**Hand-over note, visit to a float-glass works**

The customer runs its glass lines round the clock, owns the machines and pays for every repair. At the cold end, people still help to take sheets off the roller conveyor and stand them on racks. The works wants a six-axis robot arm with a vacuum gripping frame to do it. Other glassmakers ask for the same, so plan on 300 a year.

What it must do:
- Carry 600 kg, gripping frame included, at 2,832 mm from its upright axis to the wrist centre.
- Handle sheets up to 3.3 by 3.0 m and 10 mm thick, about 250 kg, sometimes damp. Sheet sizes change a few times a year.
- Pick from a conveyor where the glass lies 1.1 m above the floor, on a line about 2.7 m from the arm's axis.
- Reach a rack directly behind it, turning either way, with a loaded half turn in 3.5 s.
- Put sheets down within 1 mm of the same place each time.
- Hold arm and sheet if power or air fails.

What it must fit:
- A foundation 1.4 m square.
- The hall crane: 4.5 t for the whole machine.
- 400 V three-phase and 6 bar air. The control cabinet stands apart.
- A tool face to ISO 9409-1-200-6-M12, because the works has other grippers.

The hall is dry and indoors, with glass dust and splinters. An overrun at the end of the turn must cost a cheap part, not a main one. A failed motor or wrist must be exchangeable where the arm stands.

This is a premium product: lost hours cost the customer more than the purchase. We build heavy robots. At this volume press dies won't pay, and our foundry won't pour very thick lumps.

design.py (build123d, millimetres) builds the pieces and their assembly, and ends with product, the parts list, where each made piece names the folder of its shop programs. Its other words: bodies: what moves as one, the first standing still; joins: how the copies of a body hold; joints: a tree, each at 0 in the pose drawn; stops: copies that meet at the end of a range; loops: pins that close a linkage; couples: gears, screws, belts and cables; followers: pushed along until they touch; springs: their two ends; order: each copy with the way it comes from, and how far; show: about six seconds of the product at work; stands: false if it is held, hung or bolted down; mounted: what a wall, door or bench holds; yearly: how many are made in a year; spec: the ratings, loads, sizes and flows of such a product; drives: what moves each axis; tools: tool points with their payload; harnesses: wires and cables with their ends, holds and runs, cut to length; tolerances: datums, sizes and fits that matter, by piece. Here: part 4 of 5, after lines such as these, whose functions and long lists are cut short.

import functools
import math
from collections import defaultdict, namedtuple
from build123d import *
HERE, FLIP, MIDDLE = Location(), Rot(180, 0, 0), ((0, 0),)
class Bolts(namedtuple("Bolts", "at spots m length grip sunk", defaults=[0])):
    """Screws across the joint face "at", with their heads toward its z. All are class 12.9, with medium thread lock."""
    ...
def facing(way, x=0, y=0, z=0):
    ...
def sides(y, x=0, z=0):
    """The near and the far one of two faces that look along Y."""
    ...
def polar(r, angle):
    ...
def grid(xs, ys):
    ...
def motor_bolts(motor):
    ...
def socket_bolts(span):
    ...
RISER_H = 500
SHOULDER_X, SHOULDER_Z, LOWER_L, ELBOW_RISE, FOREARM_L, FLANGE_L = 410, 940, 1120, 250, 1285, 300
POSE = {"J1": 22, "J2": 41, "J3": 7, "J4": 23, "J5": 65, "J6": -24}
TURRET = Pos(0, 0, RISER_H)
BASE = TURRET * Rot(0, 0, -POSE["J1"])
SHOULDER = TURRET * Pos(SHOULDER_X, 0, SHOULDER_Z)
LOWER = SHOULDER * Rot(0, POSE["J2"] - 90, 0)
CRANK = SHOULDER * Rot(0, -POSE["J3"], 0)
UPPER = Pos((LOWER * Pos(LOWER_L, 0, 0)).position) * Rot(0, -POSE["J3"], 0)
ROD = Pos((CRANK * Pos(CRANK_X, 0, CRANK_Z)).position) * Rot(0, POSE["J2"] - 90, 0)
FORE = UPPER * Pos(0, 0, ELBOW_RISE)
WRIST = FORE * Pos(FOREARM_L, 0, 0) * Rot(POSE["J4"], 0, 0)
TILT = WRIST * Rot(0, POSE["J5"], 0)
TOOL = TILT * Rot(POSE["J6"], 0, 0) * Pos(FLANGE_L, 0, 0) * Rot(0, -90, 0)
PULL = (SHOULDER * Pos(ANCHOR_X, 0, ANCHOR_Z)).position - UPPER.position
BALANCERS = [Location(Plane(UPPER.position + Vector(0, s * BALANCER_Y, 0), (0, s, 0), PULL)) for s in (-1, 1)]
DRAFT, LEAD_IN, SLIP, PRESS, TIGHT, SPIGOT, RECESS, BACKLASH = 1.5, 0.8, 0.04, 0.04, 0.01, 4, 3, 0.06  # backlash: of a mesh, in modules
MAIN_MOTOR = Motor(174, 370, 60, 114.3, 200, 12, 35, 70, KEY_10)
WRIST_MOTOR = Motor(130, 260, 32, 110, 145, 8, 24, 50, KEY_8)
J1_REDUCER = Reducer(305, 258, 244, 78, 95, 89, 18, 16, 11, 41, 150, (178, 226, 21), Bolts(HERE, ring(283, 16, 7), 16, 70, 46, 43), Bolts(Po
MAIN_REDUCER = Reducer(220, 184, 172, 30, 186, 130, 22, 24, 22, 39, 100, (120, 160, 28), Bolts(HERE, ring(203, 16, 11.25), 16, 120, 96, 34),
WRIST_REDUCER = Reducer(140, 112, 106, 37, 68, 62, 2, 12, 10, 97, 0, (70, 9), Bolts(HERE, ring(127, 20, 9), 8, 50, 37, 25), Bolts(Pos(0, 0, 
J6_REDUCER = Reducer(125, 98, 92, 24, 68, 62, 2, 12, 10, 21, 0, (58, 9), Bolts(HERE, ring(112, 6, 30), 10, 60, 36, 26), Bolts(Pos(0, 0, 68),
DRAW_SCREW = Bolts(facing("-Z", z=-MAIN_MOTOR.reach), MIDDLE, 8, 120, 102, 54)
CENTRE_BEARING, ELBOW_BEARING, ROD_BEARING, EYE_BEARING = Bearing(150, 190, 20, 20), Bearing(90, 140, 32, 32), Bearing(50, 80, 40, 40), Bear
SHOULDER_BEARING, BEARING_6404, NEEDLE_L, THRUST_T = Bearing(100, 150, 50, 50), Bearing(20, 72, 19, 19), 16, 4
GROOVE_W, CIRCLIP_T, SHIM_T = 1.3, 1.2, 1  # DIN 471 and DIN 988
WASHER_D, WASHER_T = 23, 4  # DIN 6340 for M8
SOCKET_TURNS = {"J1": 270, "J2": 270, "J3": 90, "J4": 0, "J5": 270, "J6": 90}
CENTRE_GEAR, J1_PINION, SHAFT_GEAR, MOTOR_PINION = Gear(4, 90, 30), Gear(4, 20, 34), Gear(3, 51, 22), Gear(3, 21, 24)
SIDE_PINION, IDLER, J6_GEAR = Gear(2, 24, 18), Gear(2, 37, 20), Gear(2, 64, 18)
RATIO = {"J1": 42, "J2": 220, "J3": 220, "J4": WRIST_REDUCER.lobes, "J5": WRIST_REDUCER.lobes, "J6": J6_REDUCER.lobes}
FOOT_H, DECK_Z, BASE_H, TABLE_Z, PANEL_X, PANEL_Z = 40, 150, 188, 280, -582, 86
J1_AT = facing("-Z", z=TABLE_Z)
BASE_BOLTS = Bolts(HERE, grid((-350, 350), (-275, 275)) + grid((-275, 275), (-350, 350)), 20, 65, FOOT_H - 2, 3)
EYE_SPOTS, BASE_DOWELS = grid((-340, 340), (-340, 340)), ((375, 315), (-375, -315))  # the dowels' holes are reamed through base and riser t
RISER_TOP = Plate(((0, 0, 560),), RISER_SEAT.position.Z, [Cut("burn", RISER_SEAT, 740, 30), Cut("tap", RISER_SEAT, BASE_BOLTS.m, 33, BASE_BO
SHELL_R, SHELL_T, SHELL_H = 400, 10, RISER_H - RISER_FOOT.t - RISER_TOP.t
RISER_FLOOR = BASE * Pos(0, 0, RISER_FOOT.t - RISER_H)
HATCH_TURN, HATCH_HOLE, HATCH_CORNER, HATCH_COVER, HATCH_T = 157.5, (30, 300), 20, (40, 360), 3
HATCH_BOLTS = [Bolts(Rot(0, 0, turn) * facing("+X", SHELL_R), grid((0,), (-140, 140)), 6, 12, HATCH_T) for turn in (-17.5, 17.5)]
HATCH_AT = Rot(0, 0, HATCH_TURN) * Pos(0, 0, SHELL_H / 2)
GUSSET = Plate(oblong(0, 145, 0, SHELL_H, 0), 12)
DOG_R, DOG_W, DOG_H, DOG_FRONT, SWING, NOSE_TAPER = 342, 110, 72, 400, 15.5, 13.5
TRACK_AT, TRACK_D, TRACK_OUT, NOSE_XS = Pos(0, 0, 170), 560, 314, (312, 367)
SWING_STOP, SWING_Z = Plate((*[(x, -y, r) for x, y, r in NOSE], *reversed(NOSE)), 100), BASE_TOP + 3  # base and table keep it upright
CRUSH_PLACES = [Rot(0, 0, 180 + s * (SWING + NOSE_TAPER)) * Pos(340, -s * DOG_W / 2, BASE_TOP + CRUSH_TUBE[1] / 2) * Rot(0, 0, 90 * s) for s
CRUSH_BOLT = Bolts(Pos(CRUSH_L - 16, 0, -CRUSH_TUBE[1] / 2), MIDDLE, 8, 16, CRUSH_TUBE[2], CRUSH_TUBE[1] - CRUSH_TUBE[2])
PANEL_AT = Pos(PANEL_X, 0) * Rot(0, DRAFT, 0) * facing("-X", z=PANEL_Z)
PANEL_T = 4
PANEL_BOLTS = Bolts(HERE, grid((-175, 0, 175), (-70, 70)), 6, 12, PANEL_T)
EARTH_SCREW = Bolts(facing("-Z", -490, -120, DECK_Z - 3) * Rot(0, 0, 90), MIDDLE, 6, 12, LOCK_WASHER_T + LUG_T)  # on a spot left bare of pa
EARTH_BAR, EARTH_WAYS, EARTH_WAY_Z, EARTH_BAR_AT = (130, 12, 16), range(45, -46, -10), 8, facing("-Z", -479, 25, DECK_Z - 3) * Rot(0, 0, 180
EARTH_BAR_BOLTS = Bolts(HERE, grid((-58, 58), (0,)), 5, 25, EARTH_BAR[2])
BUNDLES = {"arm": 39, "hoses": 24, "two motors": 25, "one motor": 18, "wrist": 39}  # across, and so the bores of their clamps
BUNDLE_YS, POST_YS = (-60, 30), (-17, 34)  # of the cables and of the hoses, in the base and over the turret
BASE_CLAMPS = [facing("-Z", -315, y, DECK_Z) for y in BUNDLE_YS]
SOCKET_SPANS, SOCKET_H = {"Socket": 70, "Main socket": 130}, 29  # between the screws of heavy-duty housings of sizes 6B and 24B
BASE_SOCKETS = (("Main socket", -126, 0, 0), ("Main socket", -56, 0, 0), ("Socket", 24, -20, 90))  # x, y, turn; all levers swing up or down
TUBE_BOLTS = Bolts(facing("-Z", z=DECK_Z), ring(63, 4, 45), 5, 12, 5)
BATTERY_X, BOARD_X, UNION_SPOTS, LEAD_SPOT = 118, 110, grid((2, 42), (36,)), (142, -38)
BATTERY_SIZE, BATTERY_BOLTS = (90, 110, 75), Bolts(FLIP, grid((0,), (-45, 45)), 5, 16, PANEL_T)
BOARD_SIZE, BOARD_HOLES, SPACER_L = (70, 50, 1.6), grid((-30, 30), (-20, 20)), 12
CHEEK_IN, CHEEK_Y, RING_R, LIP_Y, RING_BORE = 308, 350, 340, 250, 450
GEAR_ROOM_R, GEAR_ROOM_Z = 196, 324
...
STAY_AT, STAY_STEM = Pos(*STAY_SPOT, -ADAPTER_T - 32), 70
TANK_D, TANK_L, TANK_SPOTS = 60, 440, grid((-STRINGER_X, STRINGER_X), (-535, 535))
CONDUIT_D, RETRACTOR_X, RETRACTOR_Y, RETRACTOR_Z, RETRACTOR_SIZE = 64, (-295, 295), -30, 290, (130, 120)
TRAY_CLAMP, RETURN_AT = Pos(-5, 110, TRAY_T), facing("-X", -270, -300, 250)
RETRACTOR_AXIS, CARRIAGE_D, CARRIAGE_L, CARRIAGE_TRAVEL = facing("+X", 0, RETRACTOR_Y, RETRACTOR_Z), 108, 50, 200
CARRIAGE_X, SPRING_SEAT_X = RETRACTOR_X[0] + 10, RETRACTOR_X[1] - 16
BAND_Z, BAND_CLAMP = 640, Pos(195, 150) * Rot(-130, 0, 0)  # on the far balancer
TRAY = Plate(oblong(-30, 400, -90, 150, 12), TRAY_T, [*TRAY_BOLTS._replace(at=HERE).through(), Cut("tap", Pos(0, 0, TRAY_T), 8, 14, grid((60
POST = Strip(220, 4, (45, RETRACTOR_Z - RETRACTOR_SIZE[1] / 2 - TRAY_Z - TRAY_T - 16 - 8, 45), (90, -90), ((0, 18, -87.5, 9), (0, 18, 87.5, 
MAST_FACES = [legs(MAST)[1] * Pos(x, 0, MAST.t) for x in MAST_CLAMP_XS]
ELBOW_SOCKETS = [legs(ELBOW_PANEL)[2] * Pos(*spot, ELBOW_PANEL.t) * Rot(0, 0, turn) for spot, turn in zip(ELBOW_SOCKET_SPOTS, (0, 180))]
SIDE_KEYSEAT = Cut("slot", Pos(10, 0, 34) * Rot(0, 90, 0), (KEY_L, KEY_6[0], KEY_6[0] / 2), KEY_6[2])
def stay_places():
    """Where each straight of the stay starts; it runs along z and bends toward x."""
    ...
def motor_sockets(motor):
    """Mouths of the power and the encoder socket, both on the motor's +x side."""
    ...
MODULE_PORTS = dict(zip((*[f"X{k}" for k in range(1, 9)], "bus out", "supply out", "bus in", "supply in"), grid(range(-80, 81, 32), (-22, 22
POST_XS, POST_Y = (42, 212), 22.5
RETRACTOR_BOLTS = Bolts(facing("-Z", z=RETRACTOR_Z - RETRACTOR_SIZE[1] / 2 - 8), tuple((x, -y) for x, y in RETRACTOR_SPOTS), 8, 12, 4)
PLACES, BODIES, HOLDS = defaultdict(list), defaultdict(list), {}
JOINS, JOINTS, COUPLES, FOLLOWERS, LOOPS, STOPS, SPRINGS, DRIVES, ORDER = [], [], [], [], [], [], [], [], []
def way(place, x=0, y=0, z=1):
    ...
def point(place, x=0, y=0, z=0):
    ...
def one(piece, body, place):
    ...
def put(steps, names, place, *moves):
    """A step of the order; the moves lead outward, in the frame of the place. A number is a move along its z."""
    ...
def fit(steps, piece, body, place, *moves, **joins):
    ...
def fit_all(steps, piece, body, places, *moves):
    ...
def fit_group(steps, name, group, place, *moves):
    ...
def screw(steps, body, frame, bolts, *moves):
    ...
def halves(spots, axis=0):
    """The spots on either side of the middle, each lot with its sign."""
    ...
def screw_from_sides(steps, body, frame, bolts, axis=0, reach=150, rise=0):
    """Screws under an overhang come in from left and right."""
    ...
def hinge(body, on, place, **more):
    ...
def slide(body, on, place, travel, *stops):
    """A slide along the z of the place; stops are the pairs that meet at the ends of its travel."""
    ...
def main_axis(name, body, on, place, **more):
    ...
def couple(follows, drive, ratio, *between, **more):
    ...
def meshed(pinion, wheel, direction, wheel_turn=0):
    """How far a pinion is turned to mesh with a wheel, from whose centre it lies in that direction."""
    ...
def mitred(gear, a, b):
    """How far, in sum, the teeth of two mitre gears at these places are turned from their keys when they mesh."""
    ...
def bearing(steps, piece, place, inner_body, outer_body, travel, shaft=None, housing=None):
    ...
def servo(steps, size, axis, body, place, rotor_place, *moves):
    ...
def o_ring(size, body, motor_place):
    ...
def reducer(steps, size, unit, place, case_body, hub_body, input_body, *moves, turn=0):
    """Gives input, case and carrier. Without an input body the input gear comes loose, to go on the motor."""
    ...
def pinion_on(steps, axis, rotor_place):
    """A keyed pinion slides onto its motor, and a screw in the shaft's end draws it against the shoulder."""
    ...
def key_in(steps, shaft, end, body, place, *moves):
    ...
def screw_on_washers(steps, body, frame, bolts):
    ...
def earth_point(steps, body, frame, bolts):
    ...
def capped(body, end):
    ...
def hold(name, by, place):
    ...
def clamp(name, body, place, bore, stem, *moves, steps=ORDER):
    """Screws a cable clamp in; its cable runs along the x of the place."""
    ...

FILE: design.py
def build_swivel():
    riser_foot = fit(ORDER, "Riser foot", "base", BASE * Pos(0, 0, -RISER_H))
    shell = fit(ORDER, "Riser shell", "base", RISER_FLOOR, 50, weld=riser_foot)
    gussets = [fit(ORDER, "Riser gusset", "base", RISER_FLOOR * Rot(0, 0, 45 * k) * facing("-Y", SHELL_R, GUSSET.t / 2), (60, 0, 0), weld=shell) for k in range(8)]
    riser_top = fit(ORDER, "Riser top", "base", BASE * Pos(0, 0, -RISER_TOP.t), 50, weld=shell)
    JOINS.extend([gusset, other, "weld"] for gusset in gussets for other in (riser_foot, riser_top))
    for x, y in BASE_DOWELS:
        fit(ORDER, "Base dowel", "base", BASE * Pos(x, y, -RISER_TOP.t), 70, press=riser_top)

    swivel, at = [], TURRET * J1_AT
    main_axis("J1", "turret", "base", at * FLIP)
    hinge("J1 sun", "turret", at * FLIP)
    sun, _, carrier = reducer(swivel, "J1", J1_REDUCER, at, "turret", "base", "J1 sun")
    for piece in ("carrier", "disc", "crankshaft"):
        PLACES[f"J1 reducer {piece}"][:] = [BASE * TURRET.inverse() * place for place in PLACES[f"J1 reducer {piece}"]]
    gear = fit(swivel, "Centre gear", "J1 sun", TURRET * Pos(0, 0, TABLE_Z + 8), 80, press=sun)
    _, outer = bearing(swivel, "Centre bearing", TURRET * Pos(0, 0, GEAR_ROOM_Z + 1), "J1 sun", "turret", 50, sun)
    turret = fit(swivel, "Turret", "turret", TURRET, 120, press=outer)
    screw(swivel, "turret", at, J1_REDUCER.case_bolts)
    dowels = [fit(swivel, "Dog dowel", "turret", at * Pos(x, y, -DOG_DOWEL[1] / 2), 150, press=turret) for x, y in DOG_DOWELS]
    dog = fit(swivel, "Stop dog", "turret", TURRET * DOG_AT, (0, 120, 0))
    JOINS.extend([dog, dowel, "press"] for dowel in dowels)
    screw(swivel, "turret", TURRET, DOG_BOLTS)
    stand, rear = [], BASE * Rot(0, 0, 180)
    fit(stand, "Base", "base", BASE)
    drag = []
    stop_ring = fit(drag, "Stop ring", "swing stop", rear * TRACK_AT)
    stop = fit(drag, "Swing stop", "swing stop", rear * Pos(0, 0, SWING_Z), (50, 0, 0), weld=stop_ring)
    fit_group(stand, "swing stop", drag, BASE, 60)
    hinge("swing stop", "base", BASE * TRACK_AT, range=[-SWING, SWING])
    FOLLOWERS.append({"joint": "swing stop", "between": [stop, dog], "pushed": True})
    for angle, place in zip((-SWING, SWING), CRUSH_PLACES):
        STOPS.append({"joint": "swing stop", "at": angle, "between": [stop, fit(stand, "Crush tube", "base", BASE * place, 120)]})
        screw(stand, "base", BASE * place, CRUSH_BOLT, 100)
    fit_group(swivel, "base", stand, BASE, -120)
    screw(swivel, "base", BASE * J1_AT, J1_REDUCER.hub_bolts)
    tube = fit(swivel, "Cable tube", "base", BASE, -400)
    screw(swivel, "base", BASE, TUBE_BOLTS, 200)
    fit(swivel, "Tube seal", "turret", TURRET * Pos(0, 0, GEAR_ROOM_Z + 26), 60, press=turret)
    fit(swivel, "Tube liner", "base", BASE, 350, press=tube)
    clamp("base", "base", BASE * BASE_CLAMPS[0], BUNDLES["arm"], 80, 200, steps=swivel)
    clamp("base hoses", "base", BASE * BASE_CLAMPS[1], BUNDLES["hoses"], 80, 200, steps=swivel)
    earth_point(swivel, "base", BASE, EARTH_SCREW)
    fit(swivel, "Earth bar", "base", BASE * EARTH_BAR_AT, 200)
    screw(swivel, "base", BASE * EARTH_BAR_AT, EARTH_BAR_BOLTS, 200)
    fit_group(ORDER, "swivel", swivel, BASE, 100)
    for spot in BASE_BOLTS.spots:
        screw(ORDER, "base", BASE, BASE_BOLTS._replace(spots=(spot,)), (*spot, 0))
    for face in ANCHOR_FACES:
        fit(ORDER, "Anchor pin", "turret", TURRET * face, 120, press=turret)
        capped("turret", TURRET * face * facing("-Z", z=-ANCHOR_SEAT))
    for x, y in EYE_SPOTS:
        fit(ORDER, "Eye bolt", "base", BASE * Pos(x, y, FOOT_H) * Rot(0, 0, math.degrees(math.atan2(y, x)) - 90), 40, (0, 400, 0))

    drive, at = [], TURRET * J1_MOTOR_AT
    turned = at * Rot(0, 0, meshed(J1_PINION, CENTRE_GEAR, J1_MOTOR_ANGLE))
    rotor = servo(drive, "Main", "J1", "turret", at * Rot(0, 0, SOCKET_TURNS["J1"]), turned)
    pinion = pinion_on(drive, "J1", turned)
    o_ring("Main", "turret", at)
    fit_group(ORDER, "J1 drive", drive, at, 120)
    screw(ORDER, "turret", at, motor_bolts(MAIN_MOTOR), MAIN_MOTOR.length)
    couple("J1 sun", "J1", -RATIO["J1"], sun, carrier, unit=True)
    couple("J1 rotor", "J1 sun", -CENTRE_GEAR.teeth / J1_PINION.teeth, pinion, gear)
    for stops in (J2_STOPS, HORN_STOPS):
        fit_all(ORDER, "Buffer", "turret", [TURRET * stop for stop in stops], 40)
    for face in MAST_PADS:
        fit(ORDER, "Cable mast", "turret", TURRET * face * Rot(0, 0, 180) * MAST_FOOT.inverse(), 30, (150, 0, 0))
        screw(ORDER, "turret", TURRET * face, MAST_BOLTS)
    for bolts in FORK_PLUGS + CHEEK_PLUGS:
        screw(ORDER, "turret", TURRET, bolts)
    screw(ORDER, "turret", TURRET, J1_PLUGS, 1000)
    for name, face, bore in zip(("post", "post hoses"), POST_CLAMPS, (BUNDLES["arm"], BUNDLES["hoses"])):
        clamp(name, "turret", TURRET * face * Rot(0, 0, -90), bore, 80, (900, 0, 0))
    for mast, face, (name, bore, stem, turn) in zip(PLACES["Cable mast"], MAST_FACES, (("near mast", BUNDLES["two motors"], 30, 90), ("far mast", CONDUIT_D, 56, -37))):
        clamp(name, "turret", mast * face * Rot(0, 0, turn), bore, stem, (400, 0, 0))
    clamp("web", "turret", TURRET * WEB_CLAMP * Rot(0, 0, -90), BUNDLES["wrist"], 150, (700, 0, 0))
    for name, face in zip(("near cheek", "far cheek"), CHEEK_CLAMPS):
        clamp(name, "turret", TURRET * face, BUNDLES["one motor"], 30)


def build_panel():
    panel, at = [], BASE * PANEL_AT
    fit(panel, "Connector panel", "base", at)
    for piece, x, y, turn in (*BASE_SOCKETS, ("Battery box", BATTERY_X, 0, 0)):
        place = at * Pos(x, y, PANEL_T) * Rot(0, 0, turn)
        fit(panel, piece, "base", place, 40)
        screw(panel, "base", place, socket_bolts(SOCKET_SPANS[piece]) if piece in SOCKET_SPANS else BATTERY_BOLTS, 30)
    for spot in UNION_SPOTS:
        fit(panel, "Air union", "base", at * Pos(*spot, PANEL_T), 40)
        fit(panel, "Nut M16", "base", at * Pos(*spot) * FLIP, 40)
    behind = at * Pos(BOARD_X, 0) * FLIP
    fit_all(panel, "Board spacer", "base", [behind * Pos(x, y) for x, y in BOARD_HOLES], 20)
    fit(panel, "Battery board", "base", behind * Pos(0, 0, SPACER_L), 20)
    screw(panel, "base", behind, Bolts(Pos(0, 0, SPACER_L), BOARD_HOLES, 3, 6, BOARD_SIZE[2]))
    fit_group(ORDER, "panel", panel, at, 80)
    screw(ORDER, "base", at, PANEL_BOLTS)
    fit(ORDER, "Riser cover", "base", RISER_FLOOR * HATCH_AT * Rot(0, 0, -HATCH_COVER[0] / 2), (*polar(300, HATCH_COVER[0] / 2), 0))
    for bolts in HATCH_BOLTS:
        screw(ORDER, "base", RISER_FLOOR * HATCH_AT, bolts, 300)


def cover_hand_hole(face):
    fit(ORDER, "Hand cover", "lower arm", LOWER * face, 30)
    screw(ORDER, "lower arm", LOWER * face, HAND_BOLTS)

def build_shoulder():
    main_axis("J2", "lower arm", "turret", SHOULDER * facing("+Y", y=-HUB_Y), after={"J3": -22})
    main_axis("J3", "crank", "turret", SHOULDER * facing("-Y", y=HUB_Y), after={"J2": 10})
    arm = []
    fit(arm, "Lower arm", "lower arm", LOWER)
    fit(arm, "Link buffer", "lower arm", LOWER * OPEN_STOP, 60)
    fit_group(ORDER, "lower arm", arm, LOWER, (700, 0, 0))
    for axis, body, link, face in (("J2", "lower arm", LOWER, HUB_FACES[0]), ("J3", "crank", CRANK, HUB_FACES[1])):
        if axis == "J3":
            pin = fit(ORDER, "Shoulder pin", "lower arm", LOWER * SHOULDER_PIN_AT, 450)
            screw(ORDER, "lower arm", LOWER * SHOULDER_PIN_AT, SHOULDER_PIN_BOLTS, 400)
            bearing(ORDER, "Shoulder bearing", LOWER * CRANK_SEAT_AT * FLIP, "lower arm", "crank", 350, pin)
            fit(ORDER, "Crank", body, link, (0, SHOULDER_BEARING.width + 5, 0), (-300, 0, -110), (-400, 0, 300))
        _, case, _ = reducer(ORDER, "Main", MAIN_REDUCER, SHOULDER * face, body, "turret", None, 260)
        PLACES["Main reducer case"][-1] = link * face
        screw(ORDER, body, link * face, MAIN_REDUCER.case_bolts)
        at = SHOULDER * face * Pos(0, 0, MAIN_REDUCER.length)
        fit(ORDER, "Shoulder plate", "turret", at, 80)
        screw(ORDER, "turret", SHOULDER * face, MAIN_REDUCER.hub_bolts)
        screw(ORDER, "turret", at * Pos(0, 0, PLATE_SPIGOT), PLATE_BOLTS)
        drive, at = [], at * Pos(0, 0, PLATE_FACE)
        servo(drive, "Main", axis, "turret", at * Rot(0, 0, SOCKET_TURNS[axis]), at)
        shaft = fit(drive, "Main reducer input", f"{axis} rotor", SHOULDER * face, -80)
        screw(drive, f"{axis} rotor", at, DRAW_SCREW)
        o_ring("Main", "turret", at)
        fit_group(ORDER, f"{axis} drive", drive, at, 260)
        screw(ORDER, "turret", at, motor_bolts(MAIN_MOTOR))
        couple(f"{axis} rotor", axis, RATIO[axis], shaft, case, unit=True)

    cover_hand_hole(HAND_FACES[0])
    clamp("arm", "lower arm", LOWER * HAND_FACES[0] * FLIP, BUNDLES["wrist"], -HAND_FACES[0].position.Y, 500)

    elbow = []
    hinge("forearm", "lower arm", UPPER * facing("+Y"), name="elbow")
    housing = fit(elbow, "Elbow housing", "forearm", UPPER)
    near, far = (UPPER * face for face in sides(CONE_Y - ELBOW_BEARING.width))
    cones = [bearing(elbow, "Elbow bearing", near, "lower arm", "forearm", 50, housing=housing)[0]]
    fit(elbow, "Cone sleeve", "lower arm", UPPER * facing("+Y"), 320)
    cones.append(bearing(elbow, "Elbow bearing", far, "lower arm", "forearm", 50, housing=housing)[0])
    for face in sides(ELBOW_HUB_Y - ELBOW_SEAL_W):
        fit(elbow, "Elbow seal", "forearm", UPPER * face, 50, press=housing)
    fit(elbow, "Nipple", "forearm", UPPER * ELBOW_NIPPLE, 20)
    for plug in SIDE_PLUGS:
        screw(elbow, "forearm", UPPER, plug, 100)
    clamp("keel", "forearm", UPPER * KEEL_CLAMP, BUNDLES["wrist"], 36, steps=elbow)
    fit_group(ORDER, "elbow", elbow, UPPER, 400)
    shaft = fit(ORDER, "Elbow shaft", "lower arm", LOWER * facing("+Y", LOWER_L), 700)
    JOINS.extend([cone, shaft, "press"] for cone in cones)
    for ear, face in zip(EAR_FACES, sides(TRUNNION_Y, LOWER_L)):
        fit(ORDER, "Trunnion shim", "lower arm", LOWER * ear, 200)
        fit(ORDER, "Trunnion", "lower arm", LOWER * face, 300)
        screw(ORDER, "lower arm", LOWER * face, TRUNNION_BOLTS)
    for face in sides(NUT_Y, LOWER_L):
        fit(ORDER, "Lock nut", "lower arm", LOWER * face, 170)

    link, flat = [], ROD * facing("-Y")
    hinge("rod", "crank", flat)
    LOOPS.append({"between": ["rod", "forearm"], "at": point(flat, LOWER_L), "axis": way(flat)})
    rod = fit(link, "Link rod", "rod", flat)
    pins, inners = {"crank": CRANK * PIN_FACES[1] * FLIP, "forearm": UPPER * PIN_FACES[1] * FLIP}, defaultdict(list)
    for body, at in pins.items():
        inners[body].append(bearing(link, "Rod bearing", at * Pos(0, 0, ROD_SPACER.start - ROD_BEARING.width), body, "rod", -100, housing=rod)[0])
        fit(link, "Rod spacer", body, at, 100)
        inners[body].append(bearing(link, "Rod bearing", at * Pos(0, 0, ROD_SLEEVE.start - ROD_BEARING.width), body, "rod", 100, housing=rod)[0])
    fit_group(ORDER, "link", link, CRANK, (-150, 0, 0), 400)
    for body, at in pins.items():
        pin = fit(ORDER, "Rod pin", body, at, -220)
        JOINS.extend([inner, pin, "press"] for inner in inners[body])
        screw(ORDER, body, at, ROD_PIN_BOLTS)
        fit(ORDER, "Rod sleeve", body, at, 70)
        screw(ORDER, body, at * Pos(0, 0, SLEEVE_FLOOR), CAP_BOLT)

    for k, slab in enumerate(SLABS):
        fit(ORDER, "Middle slab" if k == 1 else "Weight slab", "crank", CRANK * slab, (-350, 0, 0))
        screw(ORDER, "crank", CRANK * slab, SLAB_BOLTS)
        if k == 1:
            fit(ORDER, "Link buffer", "crank", CRANK * slab * Pos(0, 0, SLAB_T / 2) * FOLD_STOP, 60)
        else:
            screw(ORDER, "crank", CRANK * slab, LIFT_PLUG)
    fit(ORDER, "Side slab", "crank", CRANK * SLABS[0] * Pos(0, 0, SLAB_T), 60)
    screw(ORDER, "crank", CRANK * SLABS[0], SIDE_BOLTS)
    fit(ORDER, "Side slab", "crank", CRANK * SLABS[2] * Pos(0, 0, -SIDE_SLAB_T), -60)
    screw(ORDER, "crank", CRANK * SLABS[2], FAR_SIDE_BOLTS)


def build_balancer(n):
    at, case, rod = BALANCERS[n - 1], f"balancer {n}", f"balancer rod {n}"
    across, anchor = at * Rot(0, 90, 0), at * Pos(0, 0, PULL.length) * Rot(0, 90, 0)
    hinge(case, "lower arm", across)
    slide(rod, case, at * Pos(0, 0, CAN_END), (-48, 250))
    LOOPS.append({"between": [rod, "turret"], "at": point(anchor), "axis": way(anchor)})
    unit, can, puller = [], [], []
    tube = fit(can, "Balancer tube", case, at)
    head = fit(can, "Balancer head", case, at, -30, weld=tube)
    lug = fit(can, "Balancer lug", case, at * Rot(0, -90, 0) * Pos(0, 0, -CAN_LUG.t / 2), (-30, 0, 0), weld=head)
    bearing(can, "Eye bearing", across * Pos(0, 0, -EYE_BEARING.width / 2), "lower arm", case, 200, "Elbow shaft-1", lug)
    fit(can, "Nipple", case, at * CAN_NIPPLE, 20)
    if n == 2:
        hold("band", fit(can, "Band clamp", case, at * Pos(0, 0, BAND_Z), 150, clamp=tube), at * Pos(0, 0, BAND_Z) * BAND_CLAMP)
    eye = fit(puller, "Rod eye", rod, anchor * Pos(0, 0, -ROD_EYE.t / 2))
    fit(puller, "Stud", rod, at * Pos(0, 0, PULL.length - EYE_L + STUD_IN_EYE), -50)
    fit(puller, "Pull rod", rod, at * Pos(0, 0, PISTON_Z + PISTON_WEB), -50)
    bearing(puller, "Eye bearing", anchor * Pos(0, 0, -EYE_BEARING.width / 2), "turret", rod, 200, f"Anchor pin-{n}", eye)
    cover = fit(unit, "Balancer cover", case, at)
    fit(unit, "Breather", case, at * BREATHER.at, 30)
    fit(unit, "Rod bush", case, at, -50, press=cover)
    for piece, seat in (("Balancer spring", PISTON_Z), ("Inner spring", PISTON_Z + INNER_SEAT)):
        SPRINGS.append({"copy": fit(unit, piece, case, at * Pos(0, 0, seat), -30), "from": [case, point(at, z=CAN_COVER.start)], "to": [rod, point(at, z=seat)]})
    fit_group(unit, f"pull rod {n}", puller, at, 600)
    fit(unit, "Piston", rod, at * Pos(0, 0, PISTON_Z), -40)
    for turn in (0, 180):
        fit(unit, "Guide band", rod, at * Pos(0, 0, PISTON_Z + GUIDE_Z) * Rot(0, 0, turn), (CAN_D, 0, 0))
    screw(unit, rod, at * Pos(0, 0, PISTON_Z + PISTON_WEB), Bolts(FLIP, MIDDLE, 20, 50, PISTON_WEB, -PISTON.start))
    fit_group(unit, f"can {n}", can, at, -650)
    screw(unit, case, at, CAN_BOLTS)
    fit_group(ORDER, case, unit, across, 220)  # closed in a press and hung on with J2 at 14 degrees, where it pulls least
    capped("lower arm", LOWER * sides(STUB_END, LOWER_L)[n - 1])
    capped("turret", TURRET * ANCHOR_FACES[n - 1] * Pos(0, 0, STUB_END - CHEEK_Y))


def needles(steps, shaft, body, tube):
    for x, travel in ((shaft.x0, -80), (shaft.x1 - NEEDLE_L, 150)) * bool(shaft.bore):
        fit(steps, f"Needle bearing {shaft.bore}", body, FORE * facing("+X", x), travel, press=tube)


def build_forearm():
    arm, along, tubes, wheels = [], FORE * facing("+X"), {}, {}
    for axis in ("J6", "J5", "J4"):
        shaft, body = SHAFTS[axis], f"{axis} shaft"
        hinge(body, "forearm", along * Pos(0, 0, GEAR_X[axis]))
        tubes[axis] = fit(arm, body, body, FORE, *[(1700, 0, 0)] * bool(shaft.bore))
        if axis == "J5":  # without a steady the thin J6 shaft would whirl at its 1500 rpm
            fit(arm, "Shaft steady", body, along * Pos(0, 0, (shaft.x0 + shaft.x1) / 2), -900, press=tubes[axis])
        needles(arm, shaft, body, tubes[axis])
    _, outer = bearing(arm, "Bearing 6012", along * Pos(0, 0, JOINT_X - 8), "J4 shaft", "forearm", -330, tubes["J4"])
    forearm = fit(arm, "Forearm", "forearm", FORE, (1420, 0, 0), press=outer)
    screw_on_washers(arm, "forearm", FORE, KEEPER_BOLTS)
    fit(arm, "J4 seal", "forearm", along * Pos(0, 0, WALL_X[1] - J4_SEAL[2]), 300, press=forearm)
    for axis, shaft in SHAFTS.items():
        body, front = f"{axis} shaft", GEAR_X[axis] + SHAFT_GEAR.width
        if axis in STUBS:  # the inner shafts float between these, within half a millimetre
            fit(arm, f"Thrust washer {shaft.d}", body, along * Pos(0, 0, front), -110)
        key_in(arm, shaft, 0, body, FORE)
        wheels[axis] = fit(arm, f"{axis} gear", body, FORE * facing("-X", front) * Rot(0, 0, -90), 110, press=tubes[axis])
        key_in(arm, shaft, 1, body, FORE)
    fit_group(ORDER, "forearm", arm, along, 550)
    screw_from_sides(ORDER, "forearm", FORE, JOINT_BOLTS)
    for plug in GREASE_PLUGS:
        screw(ORDER, "forearm", FORE, plug)
    fit(ORDER, "Gear spacer", "J6 shaft", along, -220)
    bearing(ORDER, "Bearing 6004", UPPER * BACK_AT * Pos(0, 0, -BACK_WALL), "J6 shaft", "forearm", 220, tubes["J6"], "Elbow housing-1")
    fit(ORDER, "Bearing cap", "forearm", UPPER * BACK_AT, 220)
    screw(ORDER, "forearm", UPPER * BACK_AT, BACK_CAP_BOLTS, 220)
    screw(ORDER, "forearm", UPPER, ELBOW_PLUG, 220)
    for axis, face in MOTOR_FACES.items():
        drive, at = [], UPPER * face
        turned = at * Rot(0, 0, meshed(MOTOR_PINION, SHAFT_GEAR, -MOTOR_ANGLES[axis], -90))
        rotor = servo(drive, "Wrist", axis, "forearm", at * Rot(0, 0, SOCKET_TURNS[axis]), turned)
        pinion = pinion_on(drive, axis, turned)
        o_ring("Wrist", "forearm", at)
        fit_group(ORDER, f"{axis} drive", drive, at, 420)
        screw(ORDER, "forearm", at, motor_bolts(WRIST_MOTOR))
        couple(f"{axis} rotor", f"{axis} shaft", SHAFT_GEAR.teeth / MOTOR_PINION.teeth, pinion, wheels[axis])
    at = UPPER * ELBOW_PANEL_AT * Rot(0, 0, 180) * Pos(-ELBOW_PANEL.holes[0][1], 0)
    panel = []
    fit(panel, "Elbow panel", "forearm", at)
    for face in ELBOW_SOCKETS:
        fit(panel, "Socket", "forearm", at * face, 40)
        screw(panel, "forearm", at * face, socket_bolts(SOCKET_SPANS["Socket"]), 30)
    fit_group(ORDER, "elbow panel", panel, at, 120)
    screw(ORDER, "forearm", UPPER, ELBOW_PANEL_BOLTS)


def build_wrist():
    # Turning J4 or J5 also turns the shafts of the axes beyond it; the couples give each axis alone
    main_axis("J4", "wrist", "forearm", FORE * J4_AT)
    shaft, _, carrier = reducer(ORDER, "Wrist", WRIST_REDUCER, WRIST * Pos(-FOREARM_L, 0) * J4_AT, "forearm", "wrist", "J4 shaft", 380, turn=90 - POSE["J4"])
    PLACES["Wrist reducer case"][-1] = FORE * J4_AT
    couple("J4 shaft", "J4", -RATIO["J4"], shaft, carrier, unit=True)
    screw(ORDER, "forearm", FORE * J4_AT, WRIST_REDUCER.case_bolts)

    wrist, stubs, tubes, bevels, along = [], [], {}, {}, WRIST * facing("+X")
    for axis in ("J6", "J5"):
        tubes[axis] = fit(stubs, f"{axis} stub", f"{axis} shaft", FORE, *[(200, 0, 0)] * bool(STUBS[axis].bore))
        needles(stubs, STUBS[axis], f"{axis} shaft", tubes[axis])
    fit(stubs, "Thrust bearing", "J6 shaft", FORE * facing("-X", STUBS["J5"].x0), 50)
    for axis, tube in tubes.items():
        key_in(stubs, STUBS[axis], 0, f"{axis} shaft", FORE)
        fit(stubs, f"{axis} coupling", f"{axis} shaft", FORE * facing("+X") * Rot(0, 0, 90), -130, press=tube)
    body = fit(wrist, "Wrist body", "wrist", WRIST)
    sleeve = fit(wrist, "Bearing sleeve", "wrist", along, -240, press=body)
    bearing(wrist, "Bearing 6008", along * Pos(0, 0, BEARING_SLEEVE.inner[0][1]), "J5 shaft", "wrist", 80, tubes["J5"], sleeve)
    fit_group(wrist, "stubs", stubs, along, -300)
    for axis, piece, backing, x in (("J5", "J5 bevel pinion", "Shim 40", BEARING_SLEEVE.inner[1][1]), ("J6", "J6 bevel", "Thrust bearing", STUBS["J5"].x1 - FOREARM_L)):
        put(wrist, [one(backing, f"{axis} shaft", along * Pos(0, 0, x))], WRIST, (60, 0, 0), (0, -160, 0))
        key_in(wrist, STUBS[axis], 1, f"{axis} shaft", FORE, 6.2, (50, 0, 0), (0, *polar(-160, POSE["J4"])))
        bevels[axis] = one(piece, f"{axis} shaft", FORE * facing("-X", FOREARM_L) * Rot(0, 0, -90))
        put(wrist, [bevels[axis]], WRIST, (60, 0, 0), (0, -160, 0))  # it lies on the press's horn, and the ram bears on the stub's rear end
        JOINS.append([bevels[axis], tubes[axis], "press"])

    main_axis("J5", "tilt", "wrist", WRIST * J5_AT * FLIP)
    hinge("J5 input", "wrist", WRIST * J5_AT * FLIP)
    hinge("cross shaft", "tilt", TILT * facing("+Y", y=-DRUM_IN))
    cross, across = [], TILT * Rot(0, 0, -90)
    cross_shaft = fit(cross, "Cross shaft", "cross shaft", across)
    key_in(cross, CROSS_SHAFT, 0, "cross shaft", across)
    far_bevel = fit(cross, "J6 bevel", "cross shaft", TILT * facing("+Y") * Rot(0, 0, -90), 60, press=cross_shaft)
    fit(cross, "Shim 20", "cross shaft", TILT * facing("+Y", y=WEB_Y[0] - SHIM_T), 40)
    bearing(cross, "Bearing 6404", WRIST * facing("+Y", y=WEB_Y[0]), "cross shaft", "wrist", 40, cross_shaft, body)
    fit(cross, "Circlip", "cross shaft", TILT * facing("+Y", y=WEB_Y[1]), 20, snap=cross_shaft)
    fit_group(wrist, "cross shaft", cross, WRIST * DOME_AT, 320)
    fit(wrist, "Bearing spacer", "wrist", WRIST * DOME_AT, 40)
    fit(wrist, "Wrist dome", "wrist", WRIST * DOME_AT, 80)
    screw(wrist, "wrist", WRIST * DOME_AT, DOME_BOLTS)
    screw(wrist, "wrist", WRIST * DOME_AT, DOME_PLUG)
    unit = []
    shaft, _, carrier = reducer(unit, "Wrist", WRIST_REDUCER, TILT * J5_AT, "wrist", "tilt", "J5 input")
    PLACES["Wrist reducer case"][-1] = WRIST * J5_AT
    wheel = fit(unit, "J5 bevel wheel", "J5 input", TILT * facing("-Y"), -50, press=shaft)
    fit_group(wrist, "J5 reducer", unit, WRIST * J5_AT, 200)
    screw(wrist, "wrist", WRIST * J5_AT, WRIST_REDUCER.case_bolts)
    couple("J5 input", "J5", -RATIO["J5"], shaft, carrier, unit=True)
    couple("J5 shaft", "J5 input", -1, bevels["J5"], wheel)

    side, along = [], TILT * facing("+X")
    idler_turn = meshed(IDLER, J6_GEAR, 180)
    at = along * Pos(-SIDE_Y, 0) * Rot(0, 0, meshed(SIDE_PINION, IDLER, 180, idler_turn) % (360 / SIDE_PINION.teeth) + 180)
    hinge("side shaft", "tilt", at * Pos(0, 0, DRUM_X))
    tilt_drum = fit(side, "Tilt drum", "tilt", TILT)
    inners = [bearing(side, "Bearing 6004", at * Pos(0, 0, SIDE_BEARING_XS[0]), "side shaft", "tilt", 120, housing=tilt_drum)[0]]
    fit(side, "Side spacer", "side shaft", at, 100)
    inners.append(bearing(side, "Bearing 6004", at * Pos(0, 0, SIDE_BEARING_XS[1]), "side shaft", "tilt", 40, housing=tilt_drum)[0])
    for x, y in CASE_DOWELS:
        fit(side, "Case dowel", "tilt", TILT * CASE_AT * Pos(x, y, CASE_T + LID_T - CASE_DOWEL_L), 30, press=tilt_drum)
    gear_case = fit(side, "Gear case", "tilt", TILT * CASE_AT, 60)
    side_shaft = fit(side, "Side shaft", "side shaft", at, 190)
    JOINS.extend([inner, side_shaft, "press"] for inner in inners)
    fit(side, "Bevel spacer", "side shaft", at, -45, (90, 0, 0))
    fit(side, "Key 6", "side shaft", at * SIDE_KEYSEAT.at, 60)
    side_bevel = fit(side, "J6 bevel", "side shaft", at, -30, (90, 0, 0), press=side_shaft)
    unit, at = [], TILT * CASE_AT * Pos(IDLER_X, 0)
    hinge("idler", "tilt", at * Pos(0, 0, IDLER_SEAT[0]))
    idler = fit(unit, "Idler", "idler", at * Pos(0, 0, IDLER_Z) * Rot(0, 0, idler_turn))
    inner, _ = bearing(unit, "Bearing 6204", at * Pos(0, 0, IDLER_SEAT[0]), "tilt", "idler", 40, housing=idler)
    fit(unit, "Bore circlip", "idler", at * Pos(0, 0, IDLER_SEAT[1]), 20, snap=idler)
    pin = fit(unit, "Idler pin", "tilt", at, 50, press=inner)
    fit(unit, "Idler spacer", "tilt", at, -30)
    fit_group(side, "idler", unit, at, 50)
    JOINS.append([pin, gear_case, "press"])
    fit(side, "Idler washer", "tilt", at * FLIP, 20)
    screw(side, "tilt", at, IDLER_BOLT)
    fit(side, "Case lid", "tilt", TILT * CASE_AT * Pos(0, 0, CASE_T), 30)
    screw(side, "tilt", TILT, CASE_BOLTS)
    screw(side, "tilt", TILT * CASE_AT * Pos(0, 0, CASE_T), LID_PLUG)
    bearing(side, "Bearing 6004", TILT * facing("-Y", y=-DRUM_IN - RECESS - 1), "cross shaft", "tilt", -40, cross_shaft, tilt_drum)
    fit_group(wrist, "drum", side, TILT * J5_AT, 110)
    screw(wrist, "tilt", TILT * J5_AT, DRUM_BOLTS)
    key_in(wrist, CROSS_SHAFT, 1, "cross shaft", across, 10, (50, 0, 0))
    near_bevel = fit(wrist, "J6 short bevel", "cross shaft", TILT * facing("-Y", y=-SIDE_Y) * Rot(0, 0, 90), 40, press=cross_shaft)
    fit(wrist, "Circlip", "cross shaft", TILT * facing("-Y", y=-SIDE_Y - SHORT_HUB), 20, snap=cross_shaft)
    fit(wrist, "Wrist cover", "tilt", TILT * COVER_AT, 30)
    screw(wrist, "tilt", TILT * COVER_AT, COVER_BOLTS)
    screw(wrist, "tilt", TILT * COVER_AT, COVER_PLUG)

    main_axis("J6", "tool", "tilt", TILT * J6_AT)
    hinge("J6 input", "tilt", TILT * J6_AT)
    unit, at = [], TILT * Rot(POSE["J6"], 0, 0) * J6_AT
    shaft, _, carrier = reducer(unit, "J6", J6_REDUCER, at, "tilt", "tool", "J6 input", turn=-POSE["J6"])
    PLACES["J6 reducer case"][-1] = TILT * J6_AT
    gear = fit(unit, "J6 input gear", "J6 input", along * Pos(0, 0, SIDE_SHAFT.outer[1][1]), -30, press=shaft)
    fit_group(wrist, "J6 reducer", unit, at, 60)
    screw(wrist, "tilt", TILT * J6_AT, J6_REDUCER.case_bolts)
    fit(wrist, "Tool flange", "tool", TOOL * FLIP, 30)
    screw(wrist, "tool", at, J6_REDUCER.hub_bolts)
    couple("J6 input", "J6", -RATIO["J6"], shaft, carrier, unit=True)
    couple("idler", "J6 input", -J6_GEAR.teeth / IDLER.teeth, idler, gear)
    couple("side shaft", "idler", -IDLER.teeth / SIDE_PINION.teeth, side_shaft, idler)
    couple("cross shaft", "side shaft", 1, near_bevel, side_bevel)
    couple("J6 shaft", "cross shaft", 1, bevels["J6"], far_bevel)
    fit_group(ORDER, "wrist", wrist, WRIST, (300, 0, 0))
    screw_from_sides(ORDER, "wrist", WRIST * Pos(-FOREARM_L, 0) * J4_AT, WRIST_REDUCER.hub_bolts)


def slot_nuts(steps, frame, bolts, turn=0):
    for s, spots in halves(bolts.spots, turn // 90):
        fit_all(steps, "Slot nut", "tool", [frame * bolts.at * Pos(x, y) * Rot(0, 0, turn) for x, y in spots], (1600 * s, 0, 0))


def cup_place(x, y):
    """The top of a cup's holder, on the stem's axis."""
    return TOOL * Pos(x, y - CUP_OUT, RAIL_TOP - (RAIL - HOLDER_H) / 2)

def build_frame():
    frame, across, deck_top = [], Rot(0, 0, 90), TOOL * Pos(0, 0, -ADAPTER_T)
    on_rails = lambda spots, z, turn=HERE: [TOOL * Pos(x, y, RAIL_TOP + z) * turn for x, y in spots]
    fit_all(frame, "Cross beam", "tool", [TOOL * Rot(0, 0, turn) * Pos(0, -CROSS_Y, BEAM_Z) for turn in (0, 180)])
    slot_nuts(frame, TOOL, CROSS_BOLTS)
    corners = [TOOL * Pos(0, 0, BEAM_Z) * side * Rot(0, 0, turn) * Pos(CROSS_BEAM.x0, y + BEAM[0] / 2) for side in (HERE, FLIP) for turn in (0, 180) for y in (-CROSS_Y, CROSS_Y)]
    angle_nuts = [[corner * bolts.at * Pos(x, y) for corner in corners for x, y in bolts.spots] for bolts in ANGLE_BOLTS]
    fit_all(frame, "Slot nut", "tool", angle_nuts[0], (800, 0, 0))
    fit_all(frame, "Main beam", "tool", [TOOL * Pos(x, 0, BEAM_Z) * across for x in (-BEAM_X, BEAM_X)], 100)
    fit_all(frame, "Slot nut", "tool", angle_nuts[1], (1600, 0, 0))
    fit_all(frame, "Angle", "tool", corners, 100)
    for corner in corners:
        for bolts in ANGLE_BOLTS:
            screw(frame, "tool", corner, bolts, ANGLE[0] / 2, tuple(way(bolts.at.inverse(), z=2 * BEAM[1])))
    slot_nuts(frame, TOOL, DECK_BOLTS, 90)
    hangers = Bolts(facing("-Z", z=RAIL_TOP), grid(HANGER_XS, RAIL_YS[1:-1]), 8, 65, RAIL + WASHER_T)
    slot_nuts(frame, TOOL, hangers, 90)
    fit_all(frame, "Inner rail", "tool", on_rails(grid((0,), RAIL_YS[1:-1]), -RAIL / 2), -50)
    screw_on_washers(frame, "tool", TOOL, hangers)

    ties = Bolts(Pos(0, 0, RAIL_TOP), grid((-STRINGER_X, STRINGER_X), RAIL_YS) + grid((-END_BAR_X, END_BAR_X), ARM_YS), 8, 65, RAIL + WASHER_T)
    ducts = (("Rail duct", ARM_DUCT, ARM_DUCT_SPOTS), ("Stub duct", STUB_DUCT, STUB_DUCT_SPOTS))
    duct_bolts = Bolts(ties.at, tuple((x + u, y) for _, bar, spots in ducts for x, y in spots for u, _ in bar.cuts[0].spots), 8, 12, RAIL_DUCT[2])
    sensor_bolts = Bolts(facing("-Z", z=RAIL_TOP - RAIL), grid((SENSOR_X - 18, SENSOR_X + 18), ARM_YS), 8, 16, 6)
    tank_bolts = Bolts(Pos(0, 0, RAIL_TOP + RAIL), tuple((x, y + v) for x, y in TANK_SPOTS for v in (-TANK_L / 2 - 20, TANK_L / 2 + 20)), 8, 16, 6)
    fit_all(frame, "Stringer", "tool", on_rails(grid((-STRINGER_X, STRINGER_X), (0,)), RAIL / 2, across), 100)
    slot_nuts(frame, TOOL, tank_bolts, 90)
    fit_all(frame, "Outer rail", "tool", on_rails(grid((0,), (-OUTER_Y, OUTER_Y)), -RAIL / 2), -50)
    slot_nuts(frame, TOOL, ties._replace(spots=ties.spots + duct_bolts.spots))
    fit_all(frame, "End bar", "tool", on_rails(grid((-END_BAR_X, END_BAR_X), (-INNER_Y - BAY, INNER_Y + BAY)), RAIL / 2, across), 50)
    screw_on_washers(frame, "tool", TOOL, ties)
    for piece, _, spots in ducts:
        fit_all(frame, piece, "tool", [place * Rot(0, 0, 180 * (y > 0)) for place, (_, y) in zip(on_rails(spots, RAIL_DUCT[1] / 2), spots)], 100)
    screw(frame, "tool", TOOL, duct_bolts._replace(sunk=RAIL_DUCT[1]))
    slot_nuts(frame, TOOL, sensor_bolts)
    fit_all(frame, "Edge sensor", "tool", on_rails(grid((SENSOR_X,), ARM_YS), -RAIL, FLIP), 30)
    screw(frame, "tool", TOOL, sensor_bolts)

    fit_all(frame, "Air tank", "tool", on_rails(TANK_SPOTS, RAIL, across), 80)
    screw(frame, "tool", TOOL, tank_bolts)

    holders = on_rails([(x, y - RAIL / 2) for x, y in CUP_SPOTS], -RAIL / 2)
    fit_all(frame, "Slot nut", "tool", [place * HOLDER_BOLT.at for place in holders], (3200, 0, 0))
    fit_all(frame, "Cup holder", "tool", holders, (0, -30, 0))
    fit_all(frame, "Screw M8x80", "tool", [place * HOLDER_BOLT.at * Pos(0, 0, HOLDER_BOLT.grip) for place in holders], 90)
    seat = -HOLDER_H - CUP_SPRING[2]
    for piece, z, travel in (("Stem bush", 0, -60), ("Cup stem", 0, 140), ("Cup spring", seat, -100), ("Cup", seat, -30)):
        put(frame, [one(piece, "tool" if piece in ("Stem bush", "Cup spring") else f"cup {n}", cup_place(x, y) * Pos(0, 0, z) * across) for n, (x, y) in enumerate(CUP_SPOTS, 1)], TOOL, travel)
    for n, spot in enumerate(CUP_SPOTS, 1):
        at = cup_place(*spot)
        JOINS.append([f"Stem bush-{n}", f"Cup holder-{n}", "press"])
        slide(f"cup {n}", "tool", at, (0, CUP_TRAVEL), (f"Cup stem-{n}", f"Cup holder-{n}"), (f"Cup-{n}", f"Stem bush-{n}"))
        SPRINGS.append({"copy": f"Cup spring-{n}", "from": ["tool", point(at, z=-HOLDER_H)], "to": [f"cup {n}", point(at, z=seat)]})

    fit(frame, "Deck", "tool", TOOL * DECK_BOLTS.at, 50)
    screw(frame, "tool", TOOL, DECK_BOLTS._replace(spots=DECK_BOLTS.spots + CROSS_BOLTS.spots))
    earth_point(frame, "tool", deck_top, DECK_EARTH)
    for piece, (half, copies) in DECK_UNITS.items():
        rise, length, grip = (DECK_DUCT[1] / 2, 10, DECK_DUCT[2]) if piece.endswith("duct") else (0, 16, 6)
        fit_all(frame, piece, "tool", [deck_top * Pos(x, y, rise) * Rot(0, 0, turn) for x, y, turn in copies], 150)
        screw(frame, "tool", deck_top, Bolts(HERE, unit_holes(half, copies), 8, length, grip, 2 * rise))
    for x, y in ARM_DUCT_SPOTS + STUB_DUCT_SPOTS:
        side = 1 if x > 0 else -1
        leaves = deck_top * facing("+X" if x > 0 else "-X", side * (DUCT_X + DECK_DUCT[0] / 2), math.copysign(PORT_Y[abs(y)], y), DECK_DUCT[1] / 2)
        enters = TOOL * facing("-Y" if y > 0 else "+Y", x, y - math.copysign(RAIL_DUCT[0] / 2, y), RAIL_TOP + RAIL_DUCT[1] / 2)
        for name, at in (("deck", leaves), ("rail", enters)):
            hold(f"{name} {side} {y}", fit(frame, "Grommet", "tool", at, 20, tuple((at.inverse() * Pos(at.position + Vector(way(TOOL, z=200)))).position)), at * Pos(0, 0, GROMMET_L / 2))
    for piece, bar in DUCTS.items():
        for n, place in enumerate(PLACES[piece], 1):
            for cut in bar.cuts[1:]:
                toward_cups = way(TOOL.inverse() * place * cut.at)[1] < 0
                if cut.d != PORT_D and (bar.section == DECK_DUCT or toward_cups):
                    bushes = fit_all(frame, f"Snap bush {cut.d}", "tool", [place * cut.at * Pos(x, y) for x, y in cut.spots], 8, tuple(way(cut.at.inverse(), z=200)))
                    JOINS.extend([bush, f"{piece}-{n}", "snap"] for bush in bushes)
    for piece in DUCTS:  # the hoses are laid in the open channels, and the lids snap on over them
        lids = fit_all(frame, f"{piece} lid", "tool", PLACES[piece], 100)
        JOINS.extend([lid, f"{piece}-{n}", "snap"] for n, lid in enumerate(lids, 1))

    at = deck_top * Pos(*STAY_SPOT)
    stay = []
    fit(stay, "Stay", "tool", TOOL * STAY_AT)
    fit(stay, "Nut M20", "tool", at, -60)
    hold("stay", fit(stay, "Stay clamp", "tool", STAY_END, 30), STAY_END * facing("+X", z=STAY_STEM))
    fit_group(frame, "stay", stay, at, 60)
    fit(frame, "Nut M20", "tool", at * Pos(0, 0, -DECK_T) * FLIP, 40)
    for x, y in TOOL_DOWELS:
        fit(ORDER, "Dowel", "tool", TOOL * Pos(x, y, -14), -30, press="Tool flange-1")
    adapter = fit(ORDER, "Adapter", "tool", deck_top, -30)
    screw(ORDER, "tool", TOOL, TOOL_BOLTS)
    for x, y in DECK_DOWELS:
        fit(ORDER, "Dowel", "tool", TOOL * Pos(x, y) * FLIP, 30, press=adapter)
    fit_group(ORDER, "frame", frame, TOOL, -100)
    fit_all(ORDER, "Strap", "tool", on_rails(grid((0,), STRAP_YS), -STRAP[2] / 2), -80)
    screw(ORDER, "tool", TOOL, ADAPTER_BOLTS)


def build_dress_pack():
    top = FORE * Pos(0, 0, TRAY_Z + TRAY.t)
    fit(ORDER, "Dress tray", "forearm", FORE * TRAY_BOLTS.at, 40)
    screw(ORDER, "forearm", FORE, TRAY_BOLTS)
    clamp("tray", "forearm", FORE * TRAY_BOLTS.at * TRAY_CLAMP * Rot(0, 0, -90), CONDUIT_D, 56)
    hold("return", "Retractor-1", FORE * RETURN_AT)
    pack = []
    at = FORE * RETRACTOR_AXIS * Pos(0, 0, CARRIAGE_X)
    housing, carriage, spring = one("Retractor", "forearm", FORE), one("Retractor carriage", "carriage", at), one("Retractor spring", "forearm", at * Pos(0, 0, CARRIAGE_L))
    put(pack, [housing, carriage, spring, one("Retractor guide", "forearm", FORE)], FORE)
    slide("carriage", "forearm", at, (0, CARRIAGE_TRAVEL), (carriage, housing), (carriage, housing))
    SPRINGS.append({"copy": spring, "from": ["forearm", point(at, z=SPRING_SEAT_X - CARRIAGE_X)], "to": ["carriage", point(at, z=CARRIAGE_L)]})
    hold("carriage", carriage, at * Pos(0, 0, CARRIAGE_L / 2))
    fit_all(pack, "Dress post", "forearm", [top * Pos(x, POST_Y) for x in POST_XS], -30)
    screw(pack, "forearm", FORE, RETRACTOR_BOLTS)
    fit_group(ORDER, "retractor", pack, FORE, 100)
    screw(ORDER, "forearm", top, Bolts(HERE, TRAY.cuts[1].spots, 8, 12, POST.t))


STAY_END = TOOL * STAY_AT * stay_places()[-1] * Pos(0, 0, STAY_LEGS[-1] - 20)
build_swivel()
build_shoulder()
build_forearm()
cover_hand_hole(HAND_FACES[1])
screw(ORDER, "lower arm", LOWER * HAND_FACES[1], COVER_PLUG._replace(at=Pos(0, 0, HAND_COVER.t), length=HAND_COVER.t))
build_balancer(1)
build_balancer(2)
build_wrist()
build_frame()
build_dress_pack()
build_panel()
WHEEL_TURN, BEVEL_TURN = mitred(BIG_BEVEL, *PLACES["J5 bevel pinion"], *PLACES["J5 bevel wheel"]), mitred(SMALL_BEVEL, *PLACES["J6 bevel"][:2]) / 2
SHORT_BEVEL_TURN = mitred(SMALL_BEVEL, PLACES["J6 bevel"][2], *PLACES["J6 short bevel"]) - BEVEL_TURN


# ---------------------------------------------------------------- cables and hoses
# The controller, with its six servo amplifiers and the stop circuit that cuts them, has a cabinet of its own.
# Main socket-1, on the base, serves J1 to J3: 400 V, 24 A to each motor; 24 V, 1 A to each brake; 5 V, 0.2 A and a serial pair to each encoder.
# Main socket-2 serves J4 to J6 alike, with 12 A to each motor, and takes the tool's 24 V, 2 A and its signals.
# The cabinet fuses them all. An earth bar in the base joins the earth contacts of both main sockets, the base, each motor's plug and the frame's deck.
# The battery board feeds each encoder's counter with 6 V, by a pair of its own.
# Socket-3: the fieldbus. Two unions take 6 bar air for the near and the far half of the frame.
# On the frame bus and supply go into the first IO-Link master, and from its outlets to the inlets of the second. The first has the vacuum switches' nodes on X1
# and X2 and the robot's signals on X3; the second has the edge sensors on X1 to X4 and the valve terminals on X7 and X8.
# Three valves a side blow the ejectors, whose check valves keep the vacuum if air or power fails; the fourth blows the sheet off.
# The ports are pinned to IEC 61076-2-101: 24 V on 1, 0 V on 3, signals on 4 and 2; the supply to IEC 61076-2-111: sensors on 1 and 3, valves on 4 and 2.
HARNESSES = []
# Power goes through the arm as loose fine-stranded cores, which bear J1's twist; they are sleeved where they come out of it. The signals' cables are screened.
PHASES, BRAKE_CORES = (("U", "brown"), ("V", "black"), ("W", "grey")), (("BRAKE+", "red"), ("BRAKE-", "blue"))
MOTOR_PINS = {"M40": ("U", "V", "W", "+", "-"), "M23": ("1", "2", "6", "4", "5")}  # phases and brake; earth has the leading contact, PE
ENCODER_CORES = (("5V", "red"), ("0V", "black"), ("SD", "white"), ("/SD", "brown"))
TOOL_CORES, SIGNAL_CORES = (("US+", "brown"), ("US-", "blue"), ("UA+", "black"), ("UA-", "white")), (("GRIPPED", "black"), ("RELEASE", "white"), ("COMMON", "blue"))
DECK_TOP, RAIL_TOPS = TOOL * Pos(0, 0, -ADAPTER_T), TOOL * Pos(0, 0, RAIL_TOP)
LAST_BUSH = f"Snap bush {OUTLET_D}-{len(PLACES[f'Snap bush {OUTLET_D}'])}"


def end(on, by, place, **more):
    return {"on": on, "by": by, "at": point(place), "out": way(place), **more}


def via(frame, *points):
    return [point(frame, *p) for p in points]


def cable(kind, d, start, finish, cores, amps, first=1, pins=range(1, 7)):
    return {"kind": kind, "d": d, "from": start, "to": finish, "cores": [[f"{finish} {net}", str(first + k), str(pins[k]), colour, amps] for k, (net, colour) in enumerate(cores)]}


def singles(size, start, finish, cores, amps, first, pins=range(1, 7)):
    return [[f"{finish} {net}", f"{start}.{first + k}", f"{finish}.{pins[k]}", f"{size} mm2 {colour} flex", amps] for k, (net, colour) in enumerate(cores)]


def earth_wire(size, start, finish):
    return ["PE", start, finish, f"{size} mm2 green-yellow flex"]


def hose(d, start, finish):
    return {"kind": f"blue PU hose {d}x{round(0.7 * d)}", "d": d, "from": start, "to": finish}


def harness(name, ends, holds, runs, cables=(), **more):
    HARNESSES.append({"name": name, "ends": ends, "holds": {key: HOLDS[key] for key in holds}, "runs": runs, "cables": list(cables), **more})


def bulkhead(piece, n, panel, amps=16):
    return end(panel, "heavy-duty", PLACES[piece][n - 1] * facing("-Z", z=-8), drawn=f"{piece}-{n}", fitted_in_place=True, amps=amps, mm2=10 if amps > 16 else 4, keyed="coding pins")


def earth_lug(n):
    return end(f"Earth lug-{n}", "lead", PLACES["Earth lug"][n - 1] * facing("-X", -17, 0, 3))  # crimped into the lug


def earth_ways(*ways):
    """Terminals of the earth bar, one for each wire."""
    mouths = [BASE * EARTH_BAR_AT * facing("-Y", EARTH_WAYS[k], -EARTH_BAR[1] / 2, EARTH_WAY_Z) for k in ways]
    return end("Earth bar-1", "ferrule", mouths[len(mouths) // 2], pins={str(k): point(mouth) for k, mouth in enumerate(mouths, 1)})


def hanging_loop(y, post_y):
    """A bundle hangs down into the riser and rises for 760 mm on the J1 axis, where half a turn twists it by 237 degrees a metre.
    For shipping, the loop is tied up in the base's hollow"""
    return [1570, *via(BASE, (-240, y, 25), (-228, y, -150), (-220, y, -340), (-112, (y + post_y) / 2, -432)), *via(TURRET, (-3, post_y, -320), (0, post_y, 0), (0, post_y, 300))]


def wire_arm():
    ends = {"main": bulkhead("Main socket", 1, "Connector panel-1", 40), "wrist": bulkhead("Main socket", 2, "Connector panel-1"), "tool": bulkhead("Socket", 1, "Elbow panel-1"), "io": bulkhead("Socket", 2, "Elbow panel-1")}
    ends["battery"] = {"board": "Battery board-1", "ref": "J2"}
    ends["earth"] = earth_ways(*range(3, 10))
    cables = [cable("3x0.25 screened robot cable", 4.8, "wrist", "io", SIGNAL_CORES, 0.2, 41)]
    wires = [*singles(1, "wrist", "tool", TOOL_CORES, 2, 37), earth_wire(2.5, "earth.7", "tool.PE")]
    for k, axis in enumerate(POSE):
        size, motor, power_plug, section, amps = ("Main", MAIN_MOTOR, "M40", 10, 24) if k < 3 else ("Wrist", WRIST_MOTOR, "M23", 4, 12)
        for name, plug, mouth in zip(("motor", "encoder"), (power_plug, "M17"), motor_sockets(motor)):
            ends[f"{axis} {name}"] = end(f"{size} motor frame-{k % 3 + 1}", plug, PLACES[f"{size} motor frame"][k % 3] * mouth, keyed="by length")
        socket, first, pins = size.lower(), 6 * (k % 3) + 1, MOTOR_PINS[power_plug]
        wires += singles(section, socket, f"{axis} motor", PHASES, amps, first, pins) + singles(0.75, socket, f"{axis} motor", BRAKE_CORES, 1, first + 3, pins[3:])
        wires.append(earth_wire(section, f"earth.{k + 1}", f"{axis} motor.PE"))
        cables.append(cable("4x0.25 screened robot cable", 5.3, socket, f"{axis} encoder", ENCODER_CORES, 0.2, first + 18))
        cables.append({"kind": "2x0.14 robot cable", "d": 3.6, "from": "battery", "to": f"{axis} encoder", "cores": [["VBAT", str(k + 1), "5", "orange", 0.01], ["GND", str(k + 7), "6", "black", 0.01]]})
    tied = lambda *route: {"via": list(route), "cover": "ties"}
    sleeved = lambda *route: {"via": list(route), "cover": "sleeve"}
    guided = lambda *route: {"via": list(route), "cover": "conduit 29"}  # keeps the limp cores from folding at shoulder and elbow
    runs = [
        tied("main", 316, "base"), tied("wrist", 309, "base"), tied("battery", 325, "base"), tied("earth", 210, "base"),
        ["base", *hanging_loop(BUNDLE_YS[0], POST_YS[0]), "post"],
        sleeved("post", 430, *via(TURRET, (-15, -22, 500), (-72, -42, 525), (-145, -70, 485), (-210, -135, 425)), "near mast"),
        {"via": ["near mast", 520, *via(TURRET, (-215, -380, 440), (-160, -470, 560)), "J1 motor"], "cover": "conduit 21"},
        ["near mast", 535, *via(TURRET, (-225, -380, 450), (-175, -460, 590)), "J1 encoder"],
        sleeved("near mast", 570, *via(TURRET, (-195, -360, 430), (-100, -410, 530), (-20, -385, 660)), "near cheek"),
        sleeved("post", 590, *via(TURRET, (10, 5, 520), (10, 120, 565), (-45, 280, 630), (-5, 365, 690)), "far cheek"),
        sleeved("post", 530, *via(TURRET, (25, -15, 520), (105, -10, 555), (200, 0, 530), (290, 0, 522), (355, 0, 570)), "web"),
        guided("web", 970, *via(SHOULDER, (-95, 0, -80), (-85, 0, 75)), *via(LOWER, (190, 0, 90), (350, 0, 20)), "arm"),
        guided("arm", 1025, *via(LOWER, (750, 100, 0), (950, 130, 80)), *via(UPPER, (-190, 130, 40)), "keel"),
        sleeved("keel", 590, *via(UPPER, (-470, 190, 60), (-590, 270, 240)), "J4 motor"), ["keel", 620, *via(UPPER, (-480, 180, 50), (-640, 255, 240)), "J4 encoder"],
        sleeved("keel", 870, *via(UPPER, (-460, 180, 80), (-530, 195, 300), (-570, 90, 450), (-610, -50, 470)), "J5 motor"),
        ["keel", 880, *via(UPPER, (-470, 180, 70), (-545, 190, 300), (-600, 90, 445), (-650, -50, 460)), "J5 encoder"],
        sleeved("keel", 380, *via(UPPER, (-450, 133, -10), (-560, 125, -35)), "J6 motor"), ["keel", 420, *via(UPPER, (-470, 145, -5), (-600, 130, -25)), "J6 encoder"],
        sleeved("keel", 515, *via(UPPER, (-440, 130, 70), (-470, 70, 133), (-480, -70, 133), (-525, -135, 105)), "tool"),
        ["keel", 560, *via(UPPER, (-435, 130, 70), (-460, 70, 135), (-470, -70, 135), (-560, -140, 112)), "io"],
    ]
    for axis, s, cheek in (("J2", -1, "near cheek"), ("J3", 1, "far cheek")):
        runs.append(sleeved(cheek, 550, *via(TURRET, (280, s * 420, 700), (395, s * 600, 680)), f"{axis} motor"))
        runs.append([cheek, 570, *via(TURRET, (280, s * 420, 700), (395, s * 650, 680)), f"{axis} encoder"])
    harness("Arm", ends, ("base", "post", "near mast", "near cheek", "far cheek", "web", "arm", "keel"), runs, cables, wires=wires, after="@elbow panel")

    panel, spot = BASE * PANEL_AT, Pos(*LEAD_SPOT, PANEL_T)
    harness("Battery", {"box": end("Battery box-1", "lead", panel * spot * FLIP), "board": {"board": "Battery board-1", "ref": "J1"}}, (), [["box", 85, *via(panel, (141, -34, -35), (137, -12, -42)), "board"]],
            wires=[["BAT", "box.1", "board.1", "AWG24 red", 0.01], ["GND", "box.2", "board.2", "AWG24 black", 0.01]], after="Screw M3x6-1")
    bonds = {f"Socket earth {n}": (end(f"Main socket-{n}", "ring M5", PLACES["Main socket"][n - 1] * facing("-Z", 0, -45, -8), row=way(BASE)), length) for n, length in ((1, 185), (2, 120))}
    for k, (name, (lug, length)) in enumerate((bonds | {"Base earth": (earth_lug(1), 125)}).items()):
        harness(name, {"lug": lug, "bar": earth_ways(k)}, (), [["lug", length, "bar"]], wires=[earth_wire(10, "lug.1", "bar.1")], after="@elbow panel")


def module_port(n, name):
    plug = {"bus": "M12 4", "supply": "M12 power"}.get(name.split()[0], "M12 5")
    return end(f"Fieldbus module-{n}", plug, PLACES["Fieldbus module"][n - 1] * Pos(*MODULE_PORTS[name], 66), keyed="by coding and colour")


def fitting(on, direction, *at):
    return end(on, "fitting", DECK_TOP * facing(direction, *at))
